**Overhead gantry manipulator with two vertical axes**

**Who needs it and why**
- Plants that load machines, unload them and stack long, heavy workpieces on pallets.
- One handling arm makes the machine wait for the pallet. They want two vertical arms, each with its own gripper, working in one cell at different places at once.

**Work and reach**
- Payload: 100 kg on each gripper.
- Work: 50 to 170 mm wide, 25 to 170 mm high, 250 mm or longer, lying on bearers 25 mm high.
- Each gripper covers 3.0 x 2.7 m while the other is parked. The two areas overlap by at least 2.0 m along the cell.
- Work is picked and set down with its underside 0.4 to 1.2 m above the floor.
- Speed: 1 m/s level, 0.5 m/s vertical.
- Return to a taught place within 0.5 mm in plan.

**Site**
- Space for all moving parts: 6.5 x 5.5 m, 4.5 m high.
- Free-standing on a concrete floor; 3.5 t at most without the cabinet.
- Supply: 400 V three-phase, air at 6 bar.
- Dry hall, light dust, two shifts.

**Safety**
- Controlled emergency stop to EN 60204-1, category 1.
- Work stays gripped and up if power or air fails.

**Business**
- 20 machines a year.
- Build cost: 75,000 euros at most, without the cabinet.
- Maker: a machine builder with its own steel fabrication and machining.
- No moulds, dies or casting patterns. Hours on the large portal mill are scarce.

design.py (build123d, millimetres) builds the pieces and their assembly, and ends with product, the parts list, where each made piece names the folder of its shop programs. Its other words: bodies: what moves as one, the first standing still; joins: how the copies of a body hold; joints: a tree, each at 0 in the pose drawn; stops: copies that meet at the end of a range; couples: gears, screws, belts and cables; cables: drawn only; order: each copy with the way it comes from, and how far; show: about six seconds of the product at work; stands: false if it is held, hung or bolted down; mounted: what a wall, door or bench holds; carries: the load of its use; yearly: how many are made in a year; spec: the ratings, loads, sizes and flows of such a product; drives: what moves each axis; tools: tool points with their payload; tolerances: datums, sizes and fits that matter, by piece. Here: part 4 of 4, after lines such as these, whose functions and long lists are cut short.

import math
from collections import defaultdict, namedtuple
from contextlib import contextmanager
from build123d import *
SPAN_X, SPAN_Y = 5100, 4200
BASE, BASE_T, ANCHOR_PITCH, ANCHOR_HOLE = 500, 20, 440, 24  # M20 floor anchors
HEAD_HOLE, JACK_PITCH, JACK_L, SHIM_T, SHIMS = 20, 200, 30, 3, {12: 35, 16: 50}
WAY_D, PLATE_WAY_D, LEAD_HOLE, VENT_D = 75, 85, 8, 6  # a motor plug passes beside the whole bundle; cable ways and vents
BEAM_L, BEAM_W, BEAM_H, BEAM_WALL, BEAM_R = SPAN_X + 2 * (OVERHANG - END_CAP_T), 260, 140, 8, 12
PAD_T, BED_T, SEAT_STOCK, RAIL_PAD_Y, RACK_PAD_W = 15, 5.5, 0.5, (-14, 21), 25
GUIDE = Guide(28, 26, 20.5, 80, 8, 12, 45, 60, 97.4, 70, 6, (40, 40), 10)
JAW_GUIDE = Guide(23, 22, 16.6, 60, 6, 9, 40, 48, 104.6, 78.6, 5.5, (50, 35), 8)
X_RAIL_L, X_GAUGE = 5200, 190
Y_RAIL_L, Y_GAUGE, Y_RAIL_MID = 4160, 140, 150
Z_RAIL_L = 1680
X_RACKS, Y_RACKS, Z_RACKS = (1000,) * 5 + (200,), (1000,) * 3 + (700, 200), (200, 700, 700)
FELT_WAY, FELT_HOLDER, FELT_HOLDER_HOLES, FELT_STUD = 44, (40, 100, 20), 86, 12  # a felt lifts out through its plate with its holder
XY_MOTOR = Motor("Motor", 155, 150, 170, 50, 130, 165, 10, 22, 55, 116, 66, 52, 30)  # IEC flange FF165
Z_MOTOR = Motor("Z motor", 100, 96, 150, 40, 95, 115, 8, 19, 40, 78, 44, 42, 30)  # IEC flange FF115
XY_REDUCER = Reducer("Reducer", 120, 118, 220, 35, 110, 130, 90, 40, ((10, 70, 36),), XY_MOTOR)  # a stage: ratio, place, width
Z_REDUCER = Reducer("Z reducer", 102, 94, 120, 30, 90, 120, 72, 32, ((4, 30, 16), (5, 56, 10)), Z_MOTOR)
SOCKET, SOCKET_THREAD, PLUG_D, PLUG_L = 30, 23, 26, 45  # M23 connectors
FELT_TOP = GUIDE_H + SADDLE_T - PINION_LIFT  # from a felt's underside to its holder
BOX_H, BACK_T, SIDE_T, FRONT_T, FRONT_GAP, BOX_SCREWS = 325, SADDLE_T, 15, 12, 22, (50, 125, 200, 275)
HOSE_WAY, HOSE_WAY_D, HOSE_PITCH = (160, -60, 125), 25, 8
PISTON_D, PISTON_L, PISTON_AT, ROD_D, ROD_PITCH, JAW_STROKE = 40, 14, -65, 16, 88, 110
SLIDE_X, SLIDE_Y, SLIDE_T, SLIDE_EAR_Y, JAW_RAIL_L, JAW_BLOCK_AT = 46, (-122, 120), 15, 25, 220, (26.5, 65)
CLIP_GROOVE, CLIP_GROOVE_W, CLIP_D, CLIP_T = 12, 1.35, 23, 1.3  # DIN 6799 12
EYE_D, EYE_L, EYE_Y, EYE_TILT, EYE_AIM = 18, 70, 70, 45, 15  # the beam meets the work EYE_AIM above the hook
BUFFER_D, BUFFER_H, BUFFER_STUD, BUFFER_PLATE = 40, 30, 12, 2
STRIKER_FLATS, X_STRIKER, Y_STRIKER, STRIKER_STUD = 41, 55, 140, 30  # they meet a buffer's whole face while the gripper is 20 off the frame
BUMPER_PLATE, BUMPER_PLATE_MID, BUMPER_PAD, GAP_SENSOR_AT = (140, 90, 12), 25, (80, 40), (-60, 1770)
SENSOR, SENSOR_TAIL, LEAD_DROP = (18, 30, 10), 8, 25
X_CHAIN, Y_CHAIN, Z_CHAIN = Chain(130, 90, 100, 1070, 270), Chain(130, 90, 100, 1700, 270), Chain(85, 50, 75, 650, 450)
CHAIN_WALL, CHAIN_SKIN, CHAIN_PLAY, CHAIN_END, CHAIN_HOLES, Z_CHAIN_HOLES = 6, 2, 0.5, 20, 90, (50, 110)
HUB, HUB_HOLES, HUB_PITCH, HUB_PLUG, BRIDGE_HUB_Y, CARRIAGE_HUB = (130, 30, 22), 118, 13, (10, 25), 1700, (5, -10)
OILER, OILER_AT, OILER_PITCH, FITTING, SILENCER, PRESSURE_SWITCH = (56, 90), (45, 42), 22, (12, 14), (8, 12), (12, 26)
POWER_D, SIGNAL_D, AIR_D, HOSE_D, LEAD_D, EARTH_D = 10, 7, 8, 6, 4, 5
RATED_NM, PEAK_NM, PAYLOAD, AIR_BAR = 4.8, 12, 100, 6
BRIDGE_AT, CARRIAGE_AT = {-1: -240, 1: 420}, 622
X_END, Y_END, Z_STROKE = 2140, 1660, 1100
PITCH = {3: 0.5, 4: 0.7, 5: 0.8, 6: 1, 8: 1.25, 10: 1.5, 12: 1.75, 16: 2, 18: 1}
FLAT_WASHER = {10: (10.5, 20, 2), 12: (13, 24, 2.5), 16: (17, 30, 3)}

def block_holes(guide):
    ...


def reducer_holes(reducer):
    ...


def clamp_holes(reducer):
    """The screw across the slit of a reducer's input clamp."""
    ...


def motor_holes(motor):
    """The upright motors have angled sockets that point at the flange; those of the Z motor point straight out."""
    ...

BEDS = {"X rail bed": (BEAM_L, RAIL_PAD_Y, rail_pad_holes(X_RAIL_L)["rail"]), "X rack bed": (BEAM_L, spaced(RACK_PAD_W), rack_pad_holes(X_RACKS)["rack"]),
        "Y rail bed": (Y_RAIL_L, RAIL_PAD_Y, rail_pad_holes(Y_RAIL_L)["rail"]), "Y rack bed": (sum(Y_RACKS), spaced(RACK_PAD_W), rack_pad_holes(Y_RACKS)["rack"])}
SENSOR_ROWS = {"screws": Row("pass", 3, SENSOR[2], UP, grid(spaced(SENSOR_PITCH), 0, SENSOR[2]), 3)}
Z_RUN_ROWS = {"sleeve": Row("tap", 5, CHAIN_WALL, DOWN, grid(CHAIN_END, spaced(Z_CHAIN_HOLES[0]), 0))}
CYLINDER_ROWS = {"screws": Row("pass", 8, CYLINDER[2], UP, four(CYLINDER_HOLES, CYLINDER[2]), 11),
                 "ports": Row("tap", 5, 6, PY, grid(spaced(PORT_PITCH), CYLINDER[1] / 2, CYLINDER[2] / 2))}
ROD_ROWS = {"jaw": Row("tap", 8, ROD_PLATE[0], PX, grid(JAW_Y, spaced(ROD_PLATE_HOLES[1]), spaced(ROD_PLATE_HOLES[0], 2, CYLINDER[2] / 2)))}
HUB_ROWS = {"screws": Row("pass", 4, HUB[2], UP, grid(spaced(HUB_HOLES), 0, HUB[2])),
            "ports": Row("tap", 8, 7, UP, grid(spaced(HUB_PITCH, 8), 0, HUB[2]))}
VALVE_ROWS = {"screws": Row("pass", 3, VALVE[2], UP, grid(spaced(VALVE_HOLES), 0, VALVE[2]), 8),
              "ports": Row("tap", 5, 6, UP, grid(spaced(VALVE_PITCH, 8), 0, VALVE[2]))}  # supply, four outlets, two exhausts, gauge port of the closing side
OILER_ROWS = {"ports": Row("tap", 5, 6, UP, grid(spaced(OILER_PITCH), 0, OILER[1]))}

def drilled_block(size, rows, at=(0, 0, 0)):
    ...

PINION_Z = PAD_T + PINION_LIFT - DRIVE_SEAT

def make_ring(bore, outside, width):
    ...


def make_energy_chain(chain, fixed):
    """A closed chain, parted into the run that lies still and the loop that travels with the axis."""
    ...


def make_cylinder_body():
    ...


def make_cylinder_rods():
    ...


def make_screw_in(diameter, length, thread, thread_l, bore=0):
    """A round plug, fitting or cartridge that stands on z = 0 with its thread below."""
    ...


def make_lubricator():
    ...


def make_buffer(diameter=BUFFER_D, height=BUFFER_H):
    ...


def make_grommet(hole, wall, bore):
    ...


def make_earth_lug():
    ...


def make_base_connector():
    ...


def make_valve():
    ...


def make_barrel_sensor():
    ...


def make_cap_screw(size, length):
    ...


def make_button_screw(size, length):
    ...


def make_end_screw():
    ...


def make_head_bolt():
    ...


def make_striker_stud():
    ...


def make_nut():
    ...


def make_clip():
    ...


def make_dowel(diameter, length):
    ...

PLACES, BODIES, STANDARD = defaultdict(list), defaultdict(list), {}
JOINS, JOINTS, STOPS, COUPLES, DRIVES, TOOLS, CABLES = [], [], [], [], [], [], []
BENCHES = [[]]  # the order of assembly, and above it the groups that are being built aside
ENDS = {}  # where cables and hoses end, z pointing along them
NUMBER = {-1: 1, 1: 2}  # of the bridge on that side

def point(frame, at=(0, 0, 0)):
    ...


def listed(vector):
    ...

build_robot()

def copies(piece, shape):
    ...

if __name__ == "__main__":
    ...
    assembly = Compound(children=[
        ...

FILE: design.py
        *copies("Y chain run", make_energy_chain(Y_CHAIN, fixed=True)),  # Y chain run
        *copies("Y chain loop", make_energy_chain(Y_CHAIN, fixed=False)),  # Y chain loop
        *copies("Z chain run", make_energy_chain(Z_CHAIN, fixed=True)),  # Z chain run
        *copies("Z chain loop", make_energy_chain(Z_CHAIN, fixed=False)),  # Z chain loop
        *copies("Cylinder body", make_cylinder_body()),  # Cylinder body
        *copies("Cylinder rods", make_cylinder_rods()),  # Cylinder rods
        *copies("Gripper valve", make_valve()),  # Gripper valve
        *copies("Hose fitting", make_screw_in(*FITTING, 5, 4, 2.5)),  # Hose fitting
        *copies("Check fitting", make_screw_in(*FITTING, 5, 4, 2.5)),  # Check fitting
        *copies("Silencer", make_screw_in(*SILENCER, 5, 4, 2.5)),  # Silencer
        *copies("Earth lug", make_earth_lug()),  # Earth lug
        *copies("Oil fitting", make_screw_in(FITTING[0] + 2, FITTING[1], 10, 7, 3)),  # Oil fitting
        *copies("Lubricator", make_lubricator()),  # Lubricator
        *copies("Buffer", make_buffer()),  # Buffer
        *copies("Buffer stud", make_screw_in(BUFFER_D, BUFFER_PLATE, 8, BUFFER_STUD)),  # Buffer stud
        *copies("Bridge buffer", make_buffer(*BUMPER_PAD)),  # Bridge buffer
        *copies("Bridge buffer stud", make_screw_in(BUMPER_PAD[0], BUFFER_PLATE, 12, BUFFER_STUD)),  # Bridge buffer stud
        *copies("Proximity sensor", drilled_block(SENSOR, SENSOR_ROWS, (0, SENSOR[1] / 2 - SENSOR_TAIL, 0))),  # Proximity sensor
        *copies("Part sensor", make_barrel_sensor()),  # Part sensor
        *copies("Gap sensor", make_barrel_sensor()),  # Gap sensor
        *copies("Pressure switch", make_screw_in(*PRESSURE_SWITCH, 5, 4)),  # Pressure switch
        *copies("IO box", drilled_block(HUB, HUB_ROWS)),  # IO box
        *copies("Sensor plug", make_screw_in(*HUB_PLUG, 8, 6)),  # Sensor plug
        *copies("Motor plug", make_screw_in(PLUG_D, PLUG_L, SOCKET_THREAD, 7)),  # Motor plug
        *copies("Base connector", make_base_connector()),  # Base connector
        *copies("Beam grommet", make_grommet(WAY_D, BEAM_WALL, WAY_D - 5)),  # Beam grommet
        *copies("Hose grommet", make_grommet(HOSE_WAY_D, SIDE_T, HOSE_WAY_D - 3)),  # Hose grommet
        *copies("Lead grommet", make_grommet(LEAD_HOLE, BEAM_WALL, LEAD_D + 0.5)),  # Lead grommet
        *copies("Cap screw M6x12", make_cap_screw(6, 12)),  # Cap screw M6x12
        *copies("Cap screw M12x25", make_cap_screw(12, 25)),  # Cap screw M12x25
        *copies("Dowel 12x40", make_dowel(12, 40)),  # Dowel 12x40
        *copies("Cap screw M8x25", make_cap_screw(8, 25)),  # Cap screw M8x25
        *copies("Cap screw M6x25", make_cap_screw(6, 25)),  # Cap screw M6x25
        *copies("Dowel 6x32", make_dowel(6, 32)),  # Dowel 6x32
        *copies("Cap screw M10x90", make_cap_screw(10, 90)),  # Cap screw M10x90
        *copies("Button screw M5x12", make_button_screw(5, 12)),  # Button screw M5x12
        *copies("Cap screw M3x12", make_cap_screw(3, 12)),  # Cap screw M3x12
        *copies("Button screw M6x12", make_button_screw(6, 12)),  # Button screw M6x12
        *copies("Button screw M5x8", make_button_screw(5, 8)),  # Button screw M5x8
        *copies("Button screw M5x16", make_button_screw(5, 16)),  # Button screw M5x16
        *copies("Cap screw M4x30", make_cap_screw(4, 30)),  # Cap screw M4x30
        *copies("Dowel 10x45", make_dowel(10, 45)),  # Dowel 10x45
        *copies("Cap screw M12x45", make_cap_screw(12, 45)),  # Cap screw M12x45
        *copies("Cap screw M8x20", make_cap_screw(8, 20)),  # Cap screw M8x20

        *copies("Cap screw M10x30", make_cap_screw(10, 30)),  # Cap screw M10x30
        *copies("Cap screw M5x16", make_cap_screw(5, 16)),  # Cap screw M5x16
        *copies("Cap screw M10x35", make_cap_screw(10, 35)),  # Cap screw M10x35
        *copies("Cap screw M6x30", make_cap_screw(6, 30)),  # Cap screw M6x30
        *copies("Cap screw M6x16", make_cap_screw(6, 16)),  # Cap screw M6x16
        *copies("Dowel 8x30", make_dowel(8, 30)),  # Dowel 8x30
        *copies("Cap screw M8x30", make_cap_screw(8, 30)),  # Cap screw M8x30
        *copies("Cap screw M3x30", make_cap_screw(3, 30)),  # Cap screw M3x30
        *copies("Cap screw M5x12", make_cap_screw(5, 12)),  # Cap screw M5x12
        *copies("Cap screw M8x45", make_cap_screw(8, 45)),  # Cap screw M8x45
        *copies("Dowel 8x20", make_dowel(8, 20)),  # Dowel 8x20
        *copies("Cap screw M10x70", make_cap_screw(10, 70)),  # Cap screw M10x70
        *copies("Cap screw M8x16", make_cap_screw(8, 16)),  # Cap screw M8x16
        *copies("Button screw M6x16", make_button_screw(6, 16)),  # Button screw M6x16
        *copies("Cap screw M6x20", make_cap_screw(6, 20)),  # Cap screw M6x20
        *copies("Cap screw M5x40", make_cap_screw(5, 40)),  # Cap screw M5x40
        *copies("Cap screw M6x70", make_cap_screw(6, 70)),  # Cap screw M6x70
        *copies("Cap screw M8x55", make_cap_screw(8, 55)),  # Cap screw M8x55
        *copies("Cap screw M8x70", make_cap_screw(8, 70)),  # Cap screw M8x70
        *copies("Cap screw M5x30", make_cap_screw(5, 30)),  # Cap screw M5x30
        *copies("Cap screw M6x45", make_cap_screw(6, 45)),  # Cap screw M6x45
        *copies("Cap screw M12x30", make_cap_screw(12, 30)),  # Cap screw M12x30
        *copies("Dowel 4x14", make_dowel(4, 14)),  # Dowel 4x14
        *copies("Striker stud", make_striker_stud()),  # Striker stud
        *copies("Clip", make_clip()),  # Clip
        *copies("Head bolt", make_head_bolt()),  # Head bolt
        *copies("End screw", make_end_screw()),  # End screw
        *copies("Nut M6", make_nut()),  # Nut M6
        *copies("Washer M10", make_ring(*FLAT_WASHER[10])),  # Washer M10
        *copies("Washer M12", make_ring(*FLAT_WASHER[12])),  # Washer M12
        *copies("Washer M16", make_ring(*FLAT_WASHER[16])),  # Washer M16
    ])

# ---------------------------------------------------------------- product
STEEL, STRONG_STEEL, ALUMINIUM = "mild steel S235", "structural steel S355", "aluminium 6061-T6"
GREY, LIGHT, PALE, BLACK = "#8a8b8e paint", "#e9e9ea paint", "#e2dae2 paint", "blackened steel"


def made(material, finish, *names):
    return {name: {"folder": name.lower().replace(" ", "_"), "material": material, "finish": finish} for name in names}


def bought(name, material, finish, grams, threads=()):
    return {"bought": name, "material": material, "finish": finish, "grams": round(grams), **({"threads": list(threads)} if threads else {})}


def tapped(rows, pitch=None):
    return [{"male": False, "d": row.size, "pitch": pitch or PITCH[row.size], "from": list(p), "to": listed(Vector(p) - Vector(row.out) * row.depth)}
            for row in rows.values() if row.kind == "tap" for p in row.at]


def stud(size, length, pitch=None):
    return [{"male": True, "d": size, "pitch": pitch or PITCH[size], "from": [0, 0, 0], "to": [0, 0, -length]}]


def guide_pieces(axis, length):
    name = f"profile rail and carriage 30, standard, {length} long, 38.7 kN"
    return {f"{axis} rail": bought(name, "bearing steel", "ground steel", 4.47 * length), f"{axis} block": bought(name, "bearing steel", "ground steel", 880, tapped(block_holes(GUIDE)))}


def chain_pieces(axis, chain, travel, finish, kg_a_metre):
    """A chain is bought and weighed at the length that follows all of it."""
    length = 100 * math.ceil((chain.run - chain.back + travel + math.pi * chain.radius + 2 * CHAIN_END) / 100)
    name = f"closed energy chain {chain.width} x {chain.height}, R {chain.radius}, {length} long, with steel end links"
    return {f"{axis} chain run": bought(name, "PA6-GF30", finish, kg_a_metre * chain.run, tapped(Z_RUN_ROWS) if chain is Z_CHAIN else ()),
            f"{axis} chain loop": bought(name, "PA6-GF30", finish, kg_a_metre * (length - chain.run))}


def reducer_pieces(reducer, name, housing):
    end = [{"male": False, "d": 10, "pitch": PITCH[10], "from": [0, 0, PINION_Z + 1], "to": [0, 0, PINION_Z + 23]}]
    parts = {"housing": ("steel", "#f0ecf0 paint", housing, tapped(reducer_holes(reducer))), "output shaft": ("steel", "ground steel", 1400, end),
             "sun shaft": ("steel", "ground steel", 350, tapped(clamp_holes(reducer))), "planet": ("steel", BLACK, 200), "output bearing": ("bearing steel", "chrome", 270),
             "input bearing": ("bearing steel", "chrome", 100), "seal": ("rubber NBR", "black rubber", 20)}
    if len(reducer.stages) > 1:
        parts |= {"planet": ("steel", BLACK, 60), "first carrier": ("steel", "ground steel", 260), "first planet": ("steel", BLACK, 40)}
    return {f"{reducer.name} {part}": bought(name, *data) for part, data in parts.items()}


def motor_pieces(motor, name, grams, cap):
    parts = {"housing": ("aluminium", "#202426 paint", 0.25 * grams, tapped(motor_holes(motor), 1)), "stator": ("steel", "copper", 0.42 * grams),
             "rotor": ("steel", "ground steel", 0.24 * grams), "bearing": ("bearing steel", "chrome", 100), "encoder": ("FR4", "#1d6b3a plastic", 80),
             "cap": ("aluminium", cap, 0.05 * grams), "brake": ("steel", "zinc steel", 800)}
    if motor is Z_MOTOR:
        parts["terminal cover"] = ("aluminium", "#c4c4c2 paint", 40)
    return {f"{motor.name} {part}": bought(name, *data) for part, data in parts.items()}


RACK_SET = "helical rack and pinion set, module 2, hardened and ground, with felt oiling pinion"
GUIDED_CYLINDER = f"guided air cylinder {PISTON_D} x {JAW_STROKE}, two rods, {AIR_BAR} bar"
JAW_RAIL_SET = f"profile rail and carriage 25, long, {JAW_RAIL_L} long, 32.7 kN"  # grip and work tip a block with 200 N m at most
BUFFER = "polyurethane stop buffer 40 x 30, stud M8"
BRIDGE_BUFFER = "cellular polyurethane crane buffer 80 x 40, 350 J, stud M12"
JAWS = lambda opening: {f"jaw {n}a": opening for n in NUMBER.values()}

product = {
    "name": "Dual Z-axis gantry manipulator",
    "yearly": 20,
    "pieces": {
        **made(STEEL, GREY, "Base gusset", "Cap gusset", "Column tube", "Feed column tube", "Joint pad", "Joint plate", "Knee brace", "Near beam", "Far beam",
               "Beam end cap", "Feed end cap", "Hand hole cover", "Bridge tube", "Bridge end cap", "Bumper arm", "Bumper plate"),
        **made(STRONG_STEEL, GREY, "Long tow arm", "Short tow arm"),
        **made(STRONG_STEEL, LIGHT, "Tray bracket", "Y tow plate"),
        **made(STEEL, LIGHT, "Base plate", "Column cap", "Beam foot", "Bridge foot", "X rail pad", "Y rail pad", "X second rail pad", "Y second rail pad",
               "X rack pad", "Y rack pad", "Stop pad", "End stop", "X tray", "X middle tray", "X end tray", "Y tray", "Y end tray", "Lead channel"),
        **made(STEEL, PALE, "Tie bar", "Ram tube", "Ram head", "Ram foot", "Z rack pad", "Chain sleeve"),
        **made(STEEL, "zinc steel", "Saddle", "Drive plate", "Z drive plate", "Mesh adjuster", "Sensor flag", "Carriage flag", "Ram lug"),
        **made(STEEL, BLACK, "Sensor rail", "Ram dog", "Jaw pad"),
        **made("steel C45", BLACK, "Pinion washer", "Pinion post"),
        **made("alloy steel 42CrMo4", BLACK, "Finger", "Jaw slide"),
        **made("rubber NBR", "black rubber", "Pad lining"),
        **made(ALUMINIUM, "aluminium", "Carriage plate", "Back plate", "Chain side plate", "Motor side plate", "Rib", "Gripper body", "Jaw plate", "Sensor holder",
               "Felt holder", "X striker", "Y striker"),
        **made(ALUMINIUM, "#7a727e paint", "Front plate"),
        **{name: bought("epoxy chocking resin for machine seats, 130 MPa in compression", "resin", "#8a8b8e plastic", 0.0016 * length * (edges[1] - edges[0]) * BED_T)
           for name, (length, edges, _) in BEDS.items()},
        **{f"Shim pack M{size}": bought(f"slotted machine shims {side} x {side}, leaves of 0.05 to 2", "stainless steel 304", "stainless steel", 0.018 * side ** 2) for size, side in SHIMS.items()},
        **guide_pieces("X", X_RAIL_L), **guide_pieces("Y", Y_RAIL_L), **guide_pieces("Z", Z_RAIL_L),
        "Jaw rail": bought(JAW_RAIL_SET, "bearing steel", "ground steel", 3.21 * JAW_RAIL_L),
        "Jaw block": bought(JAW_RAIL_SET, "bearing steel", "ground steel", 690, tapped(block_holes(JAW_GUIDE))),
        "Jaw pinion": bought("spur gear module 1.5, 20 teeth, 12 wide, hardened, bronze-bushed bore 14", "hardened steel", BLACK, 50),
        **{f"Rack {length}": bought(RACK_SET, "hardened steel", "ground steel", 4.1 * length) for length in sorted(set(Y_RACKS))},
        "Pinion": bought(RACK_SET, "hardened steel", BLACK, 640),
        "Felt pinion": bought(RACK_SET, "felt", "#d8cfb4 plastic", 10),
        "Felt axle": bought(RACK_SET, "steel", "zinc steel", 120, [{"male": True, "d": 10, "pitch": PITCH[10], "from": [0, 0, FELT_TOP], "to": [0, 0, FELT_TOP + FELT_STUD]}]),
        "Key": bought("parallel key DIN 6885 A 10 x 8 x 40", "steel", "ground steel", 24),
        **reducer_pieces(XY_REDUCER, "planetary reducer 120, 10:1, 3 arcmin, 150 N m, output on taper rollers", 5200),
        **reducer_pieces(Z_REDUCER, "planetary reducer 100, two stages, 20:1, 5 arcmin, 240 N m, output on taper rollers", 3000),
        **motor_pieces(XY_MOTOR, "AC servo motor 400 V 1.5 kW, 4.8 N m, 3000 rpm, high inertia, 24 V brake 9 N m, 17-bit absolute encoder", 10000, "#a9aaa8 paint"),
        **motor_pieces(Z_MOTOR, "AC servo motor 400 V 1.5 kW, 4.8 N m, 3000 rpm, 24 V brake 8 N m, 17-bit absolute encoder", 4800, "#45484e paint"),
        # The chains, and the cables that are tied to both their end links, have the lengths for the whole travel. Their loops are drawn
        # nearer the towed ends than those lengths put them; at bridge 1's outer end the links' stops carry the last 100 past the tray
        **chain_pieces("X", X_CHAIN, X_END + BRIDGE_AT[-1], "#ecdc00 plastic", 2.5), **chain_pieces("Y", Y_CHAIN, Y_END + CARRIAGE_AT, "#ecdc00 plastic", 2.5),
        **chain_pieces("Z", Z_CHAIN, Z_STROKE, "#8a1c88 plastic", 1.3),
        "Cylinder body": bought(GUIDED_CYLINDER, "aluminium", "#8c8690 paint", 2000, tapped(CYLINDER_ROWS)),
        "Cylinder rods": bought(GUIDED_CYLINDER, "steel", "chrome", 1300, tapped(ROD_ROWS)),
        "Gripper valve": bought("pneumatic solenoid valve 5/3, 24 V DC 3 W, closed middle, twin outlets", "aluminium", "aluminium", 200, tapped(VALVE_ROWS)),
        "Hose fitting": bought("push-in fitting M5", "brass", "brass", 6, stud(5, 4)),
        "Check fitting": bought("push-in fitting M5 with non-return valve", "brass", "brass", 8, stud(5, 4)),
        "Silencer": bought("sintered exhaust silencer M5", "bronze", "brass", 3, stud(5, 4)),
        "Earth lug": bought("crimp ring terminal 6 mm2, M6, for protective earth", "copper", "copper", 4),
        "Oil fitting": bought("oil inlet with check valve, M10", "brass", "brass", 12, stud(10, 7)),
        "Lubricator": bought("automatic lubricator 125 cm3, spring driven, two outlets", "PA6", "#e9e9ea plastic", 300, tapped(OILER_ROWS) + stud(10, 15)),
        "Buffer": bought(BUFFER, "rubber", "#8d8428 plastic", 42),
        "Buffer stud": bought(BUFFER, "steel", "zinc steel", 25, stud(8, BUFFER_STUD)),
        "Bridge buffer": bought(BRIDGE_BUFFER, "foam", "#8d8428 plastic", 100),
        "Bridge buffer stud": bought(BRIDGE_BUFFER, "steel", "zinc steel", 90, stud(12, BUFFER_STUD)),
        "Gap sensor": bought("laser distance sensor M18, 2 m, PNP, 24 V", "brass", "black plastic", 70, stud(EYE_D, EYE_L / 2)),
        "Proximity sensor": bought("inductive proximity sensor 30 x 18 x 10, 5 mm, PNP, 24 V", "PBT-GF30", "black plastic", 20),
        "Part sensor": bought("photoelectric sensor M18 with background suppression, PNP, 24 V", "brass", "brass", 70, stud(EYE_D, EYE_L / 2)),
        "Pressure switch": bought("pressure sensor M5, 0 to 10 bar, PNP, 24 V", "brass", "black plastic", 15, stud(5, 4)),
        "IO box": bought("fieldbus I/O box, 8 x M8, IP67, 24 V 4 A", "PBT-GF30", "#d0d0d0 plastic", 160, tapped(HUB_ROWS, 1)),
        "Sensor plug": bought("circular connector plug M8, 4 pins, 30 V 3 A", "TPU", "black plastic", 8, stud(8, 6, 1)),
        "Motor plug": bought("circular connector plug M23, keyed, 630 V 20 A", "zinc", "zinc steel", 90, stud(SOCKET_THREAD, 7, 1)),
        "Base connector": bought("modular bulkhead connector size 48 B, 500 V 16 A, with signal and air modules", "aluminium", GREY, 900),
        "Beam grommet": bought(f"rubber grommet {WAY_D} x {BEAM_WALL}", "rubber EPDM", "black rubber", 14),
        "Hose grommet": bought("push-in rubber cable bush 25 x 15", "rubber EPDM", "black rubber", 3),
        "Lead grommet": bought("push-in rubber cable bush 8 x 8", "rubber EPDM", "black rubber", 1),
        **{name: {"bought": standard, "finish": BLACK} for name, standard in STANDARD.items()},
        "Head bolt": {"bought": "ISO4017 M16x45", "finish": BLACK},
        "End screw": {"bought": "ISO10642 M10x25", "finish": BLACK},
        "Striker stud": {"bought": f"ROD M10x{STRIKER_STUD}", "finish": BLACK},
        "Clip": {"bought": f"DIN6799 {CLIP_GROOVE}", "finish": BLACK},
        "Nut M6": {"bought": "ISO4032 M6"},
        **{f"Washer M{size}": {"bought": f"ISO7089 M{size}", "finish": BLACK} for size in FLAT_WASHER},
    },
    "bodies": dict(BODIES),
    "joins": JOINS,  # dowels are m6 in H7, driven in with retaining compound; they are drawn at nominal size and listed as pressed
    "tolerances": {"together": [["Column cap", "Beam foot"], ["Saddle", "Bridge foot"], ["Carriage plate", "Back plate"]]},
    "joints": JOINTS,  # buffer to buffer; there the open grippers rise 20 clear of tie bars, column caps and lead channel
    "stops": STOPS,
    "couples": COUPLES,  # listed from slide to pinion to rotor; the power runs the other way
    # Each bridge has two X motors in step: one is named, with the thrust of both
    # A jaw's cylinder has no peak: it closes with its rated force and opens with the higher one
    "drives": DRIVES,
    "tools": TOOLS,
    # Supply, from the cabinet through the two base connectors; the cabinet holds the isolator and a breaker or fuse for each drive and rail:
    #   400 V three-phase, 32 A: eight servo drives, 4.5 A rated and 12 A peak each; 4 x 1.5 mm2 with earth and an M23 plug to each motor.
    #   Protective earth: 6 mm2 from each base connector to its column, to one bridge and to that bridge's carriage. The rams carry 24 V only.
    #   5 V from each drive: its motor's encoder, by a screened cable and an M23 plug.
    #   24 V, 10 A, through the drives' brake outputs: eight spring-applied brakes, 0.8 A each, by a pair in each power cable.
    #   24 V, 3 A, with the fieldbus: each bridge's I/O box (Y limits and origin, the gap sensor), and from it the carriage's box (Z limits and
    #     origin, both valve coils, part sensor and pressure switch). The X limits and origins go straight to the controller's inputs.
    #   Air, 6 bar: an 8 mm hose to each valve, four 6 mm hoses down the ram. Without power the valve shuts all ports,
    #     without air its non-return fitting shuts; either way the grip holds. A ram lifts only when part sensor and pressure switch are both on.
    #   The stop buttons on cabinet and fence open two safety relays (stop category 1): the drives brake at 6 m/s2, and 0.25 s later the relays'
    #     delayed contacts cut their torque and drop all brakes. Limits and gap sensors start the same stop. Without mains the brakes fall at once.
    "cables": CABLES,
    "order": BENCHES[0],  # all screws but the earth screws get medium thread locker; each ram rests on its buffer until its drive is in
    "show": [
        {"move": {"z1": 600, "z2": 600, **JAWS(JAW_STROKE)}, "seconds": 1.2},
        {"move": {"x1": -1000, "x2": 1000, "y1": 1500, "y2": -1500}, "seconds": 1.6},
        {"move": {"z1": 60, "z2": 60}, "seconds": 1.2},
        {"move": JAWS(0), "seconds": 0.6},
        {"move": {"z1": 600, "z2": 600}, "seconds": 1.2},
        {"move": {"x1": 0, "x2": 0, "y1": 0, "y2": 0}, "seconds": 1.6},
        {"move": {"z1": 60, "z2": 60}, "seconds": 1.2},
    ],
    "carries": [{"on": [f"Finger-{2 * n - 1}", f"Finger-{2 * n}"], "newtons": 10 * PAYLOAD} for n in NUMBER.values()],
    "stands": False,
    "mounted": [f"Base plate-{n}" for n in range(1, 5)],  # grouted, and held by four M20 anchors each, which belong to the site
    "spec": {"size": [SPAN_X + BASE, None, None], "grams": 2600000, "volts": 400,
             "flows": [{"of": "air", "bar": AIR_BAR, "bore": 2, "in": listed(point(ENDS[f"valve {n} port 0"][1], (0, 0, -2))),
                        "out": listed(point(ENDS[f"jaw {n}a shut"][1], (0, 0, -2)))} for n in NUMBER.values()]},
}
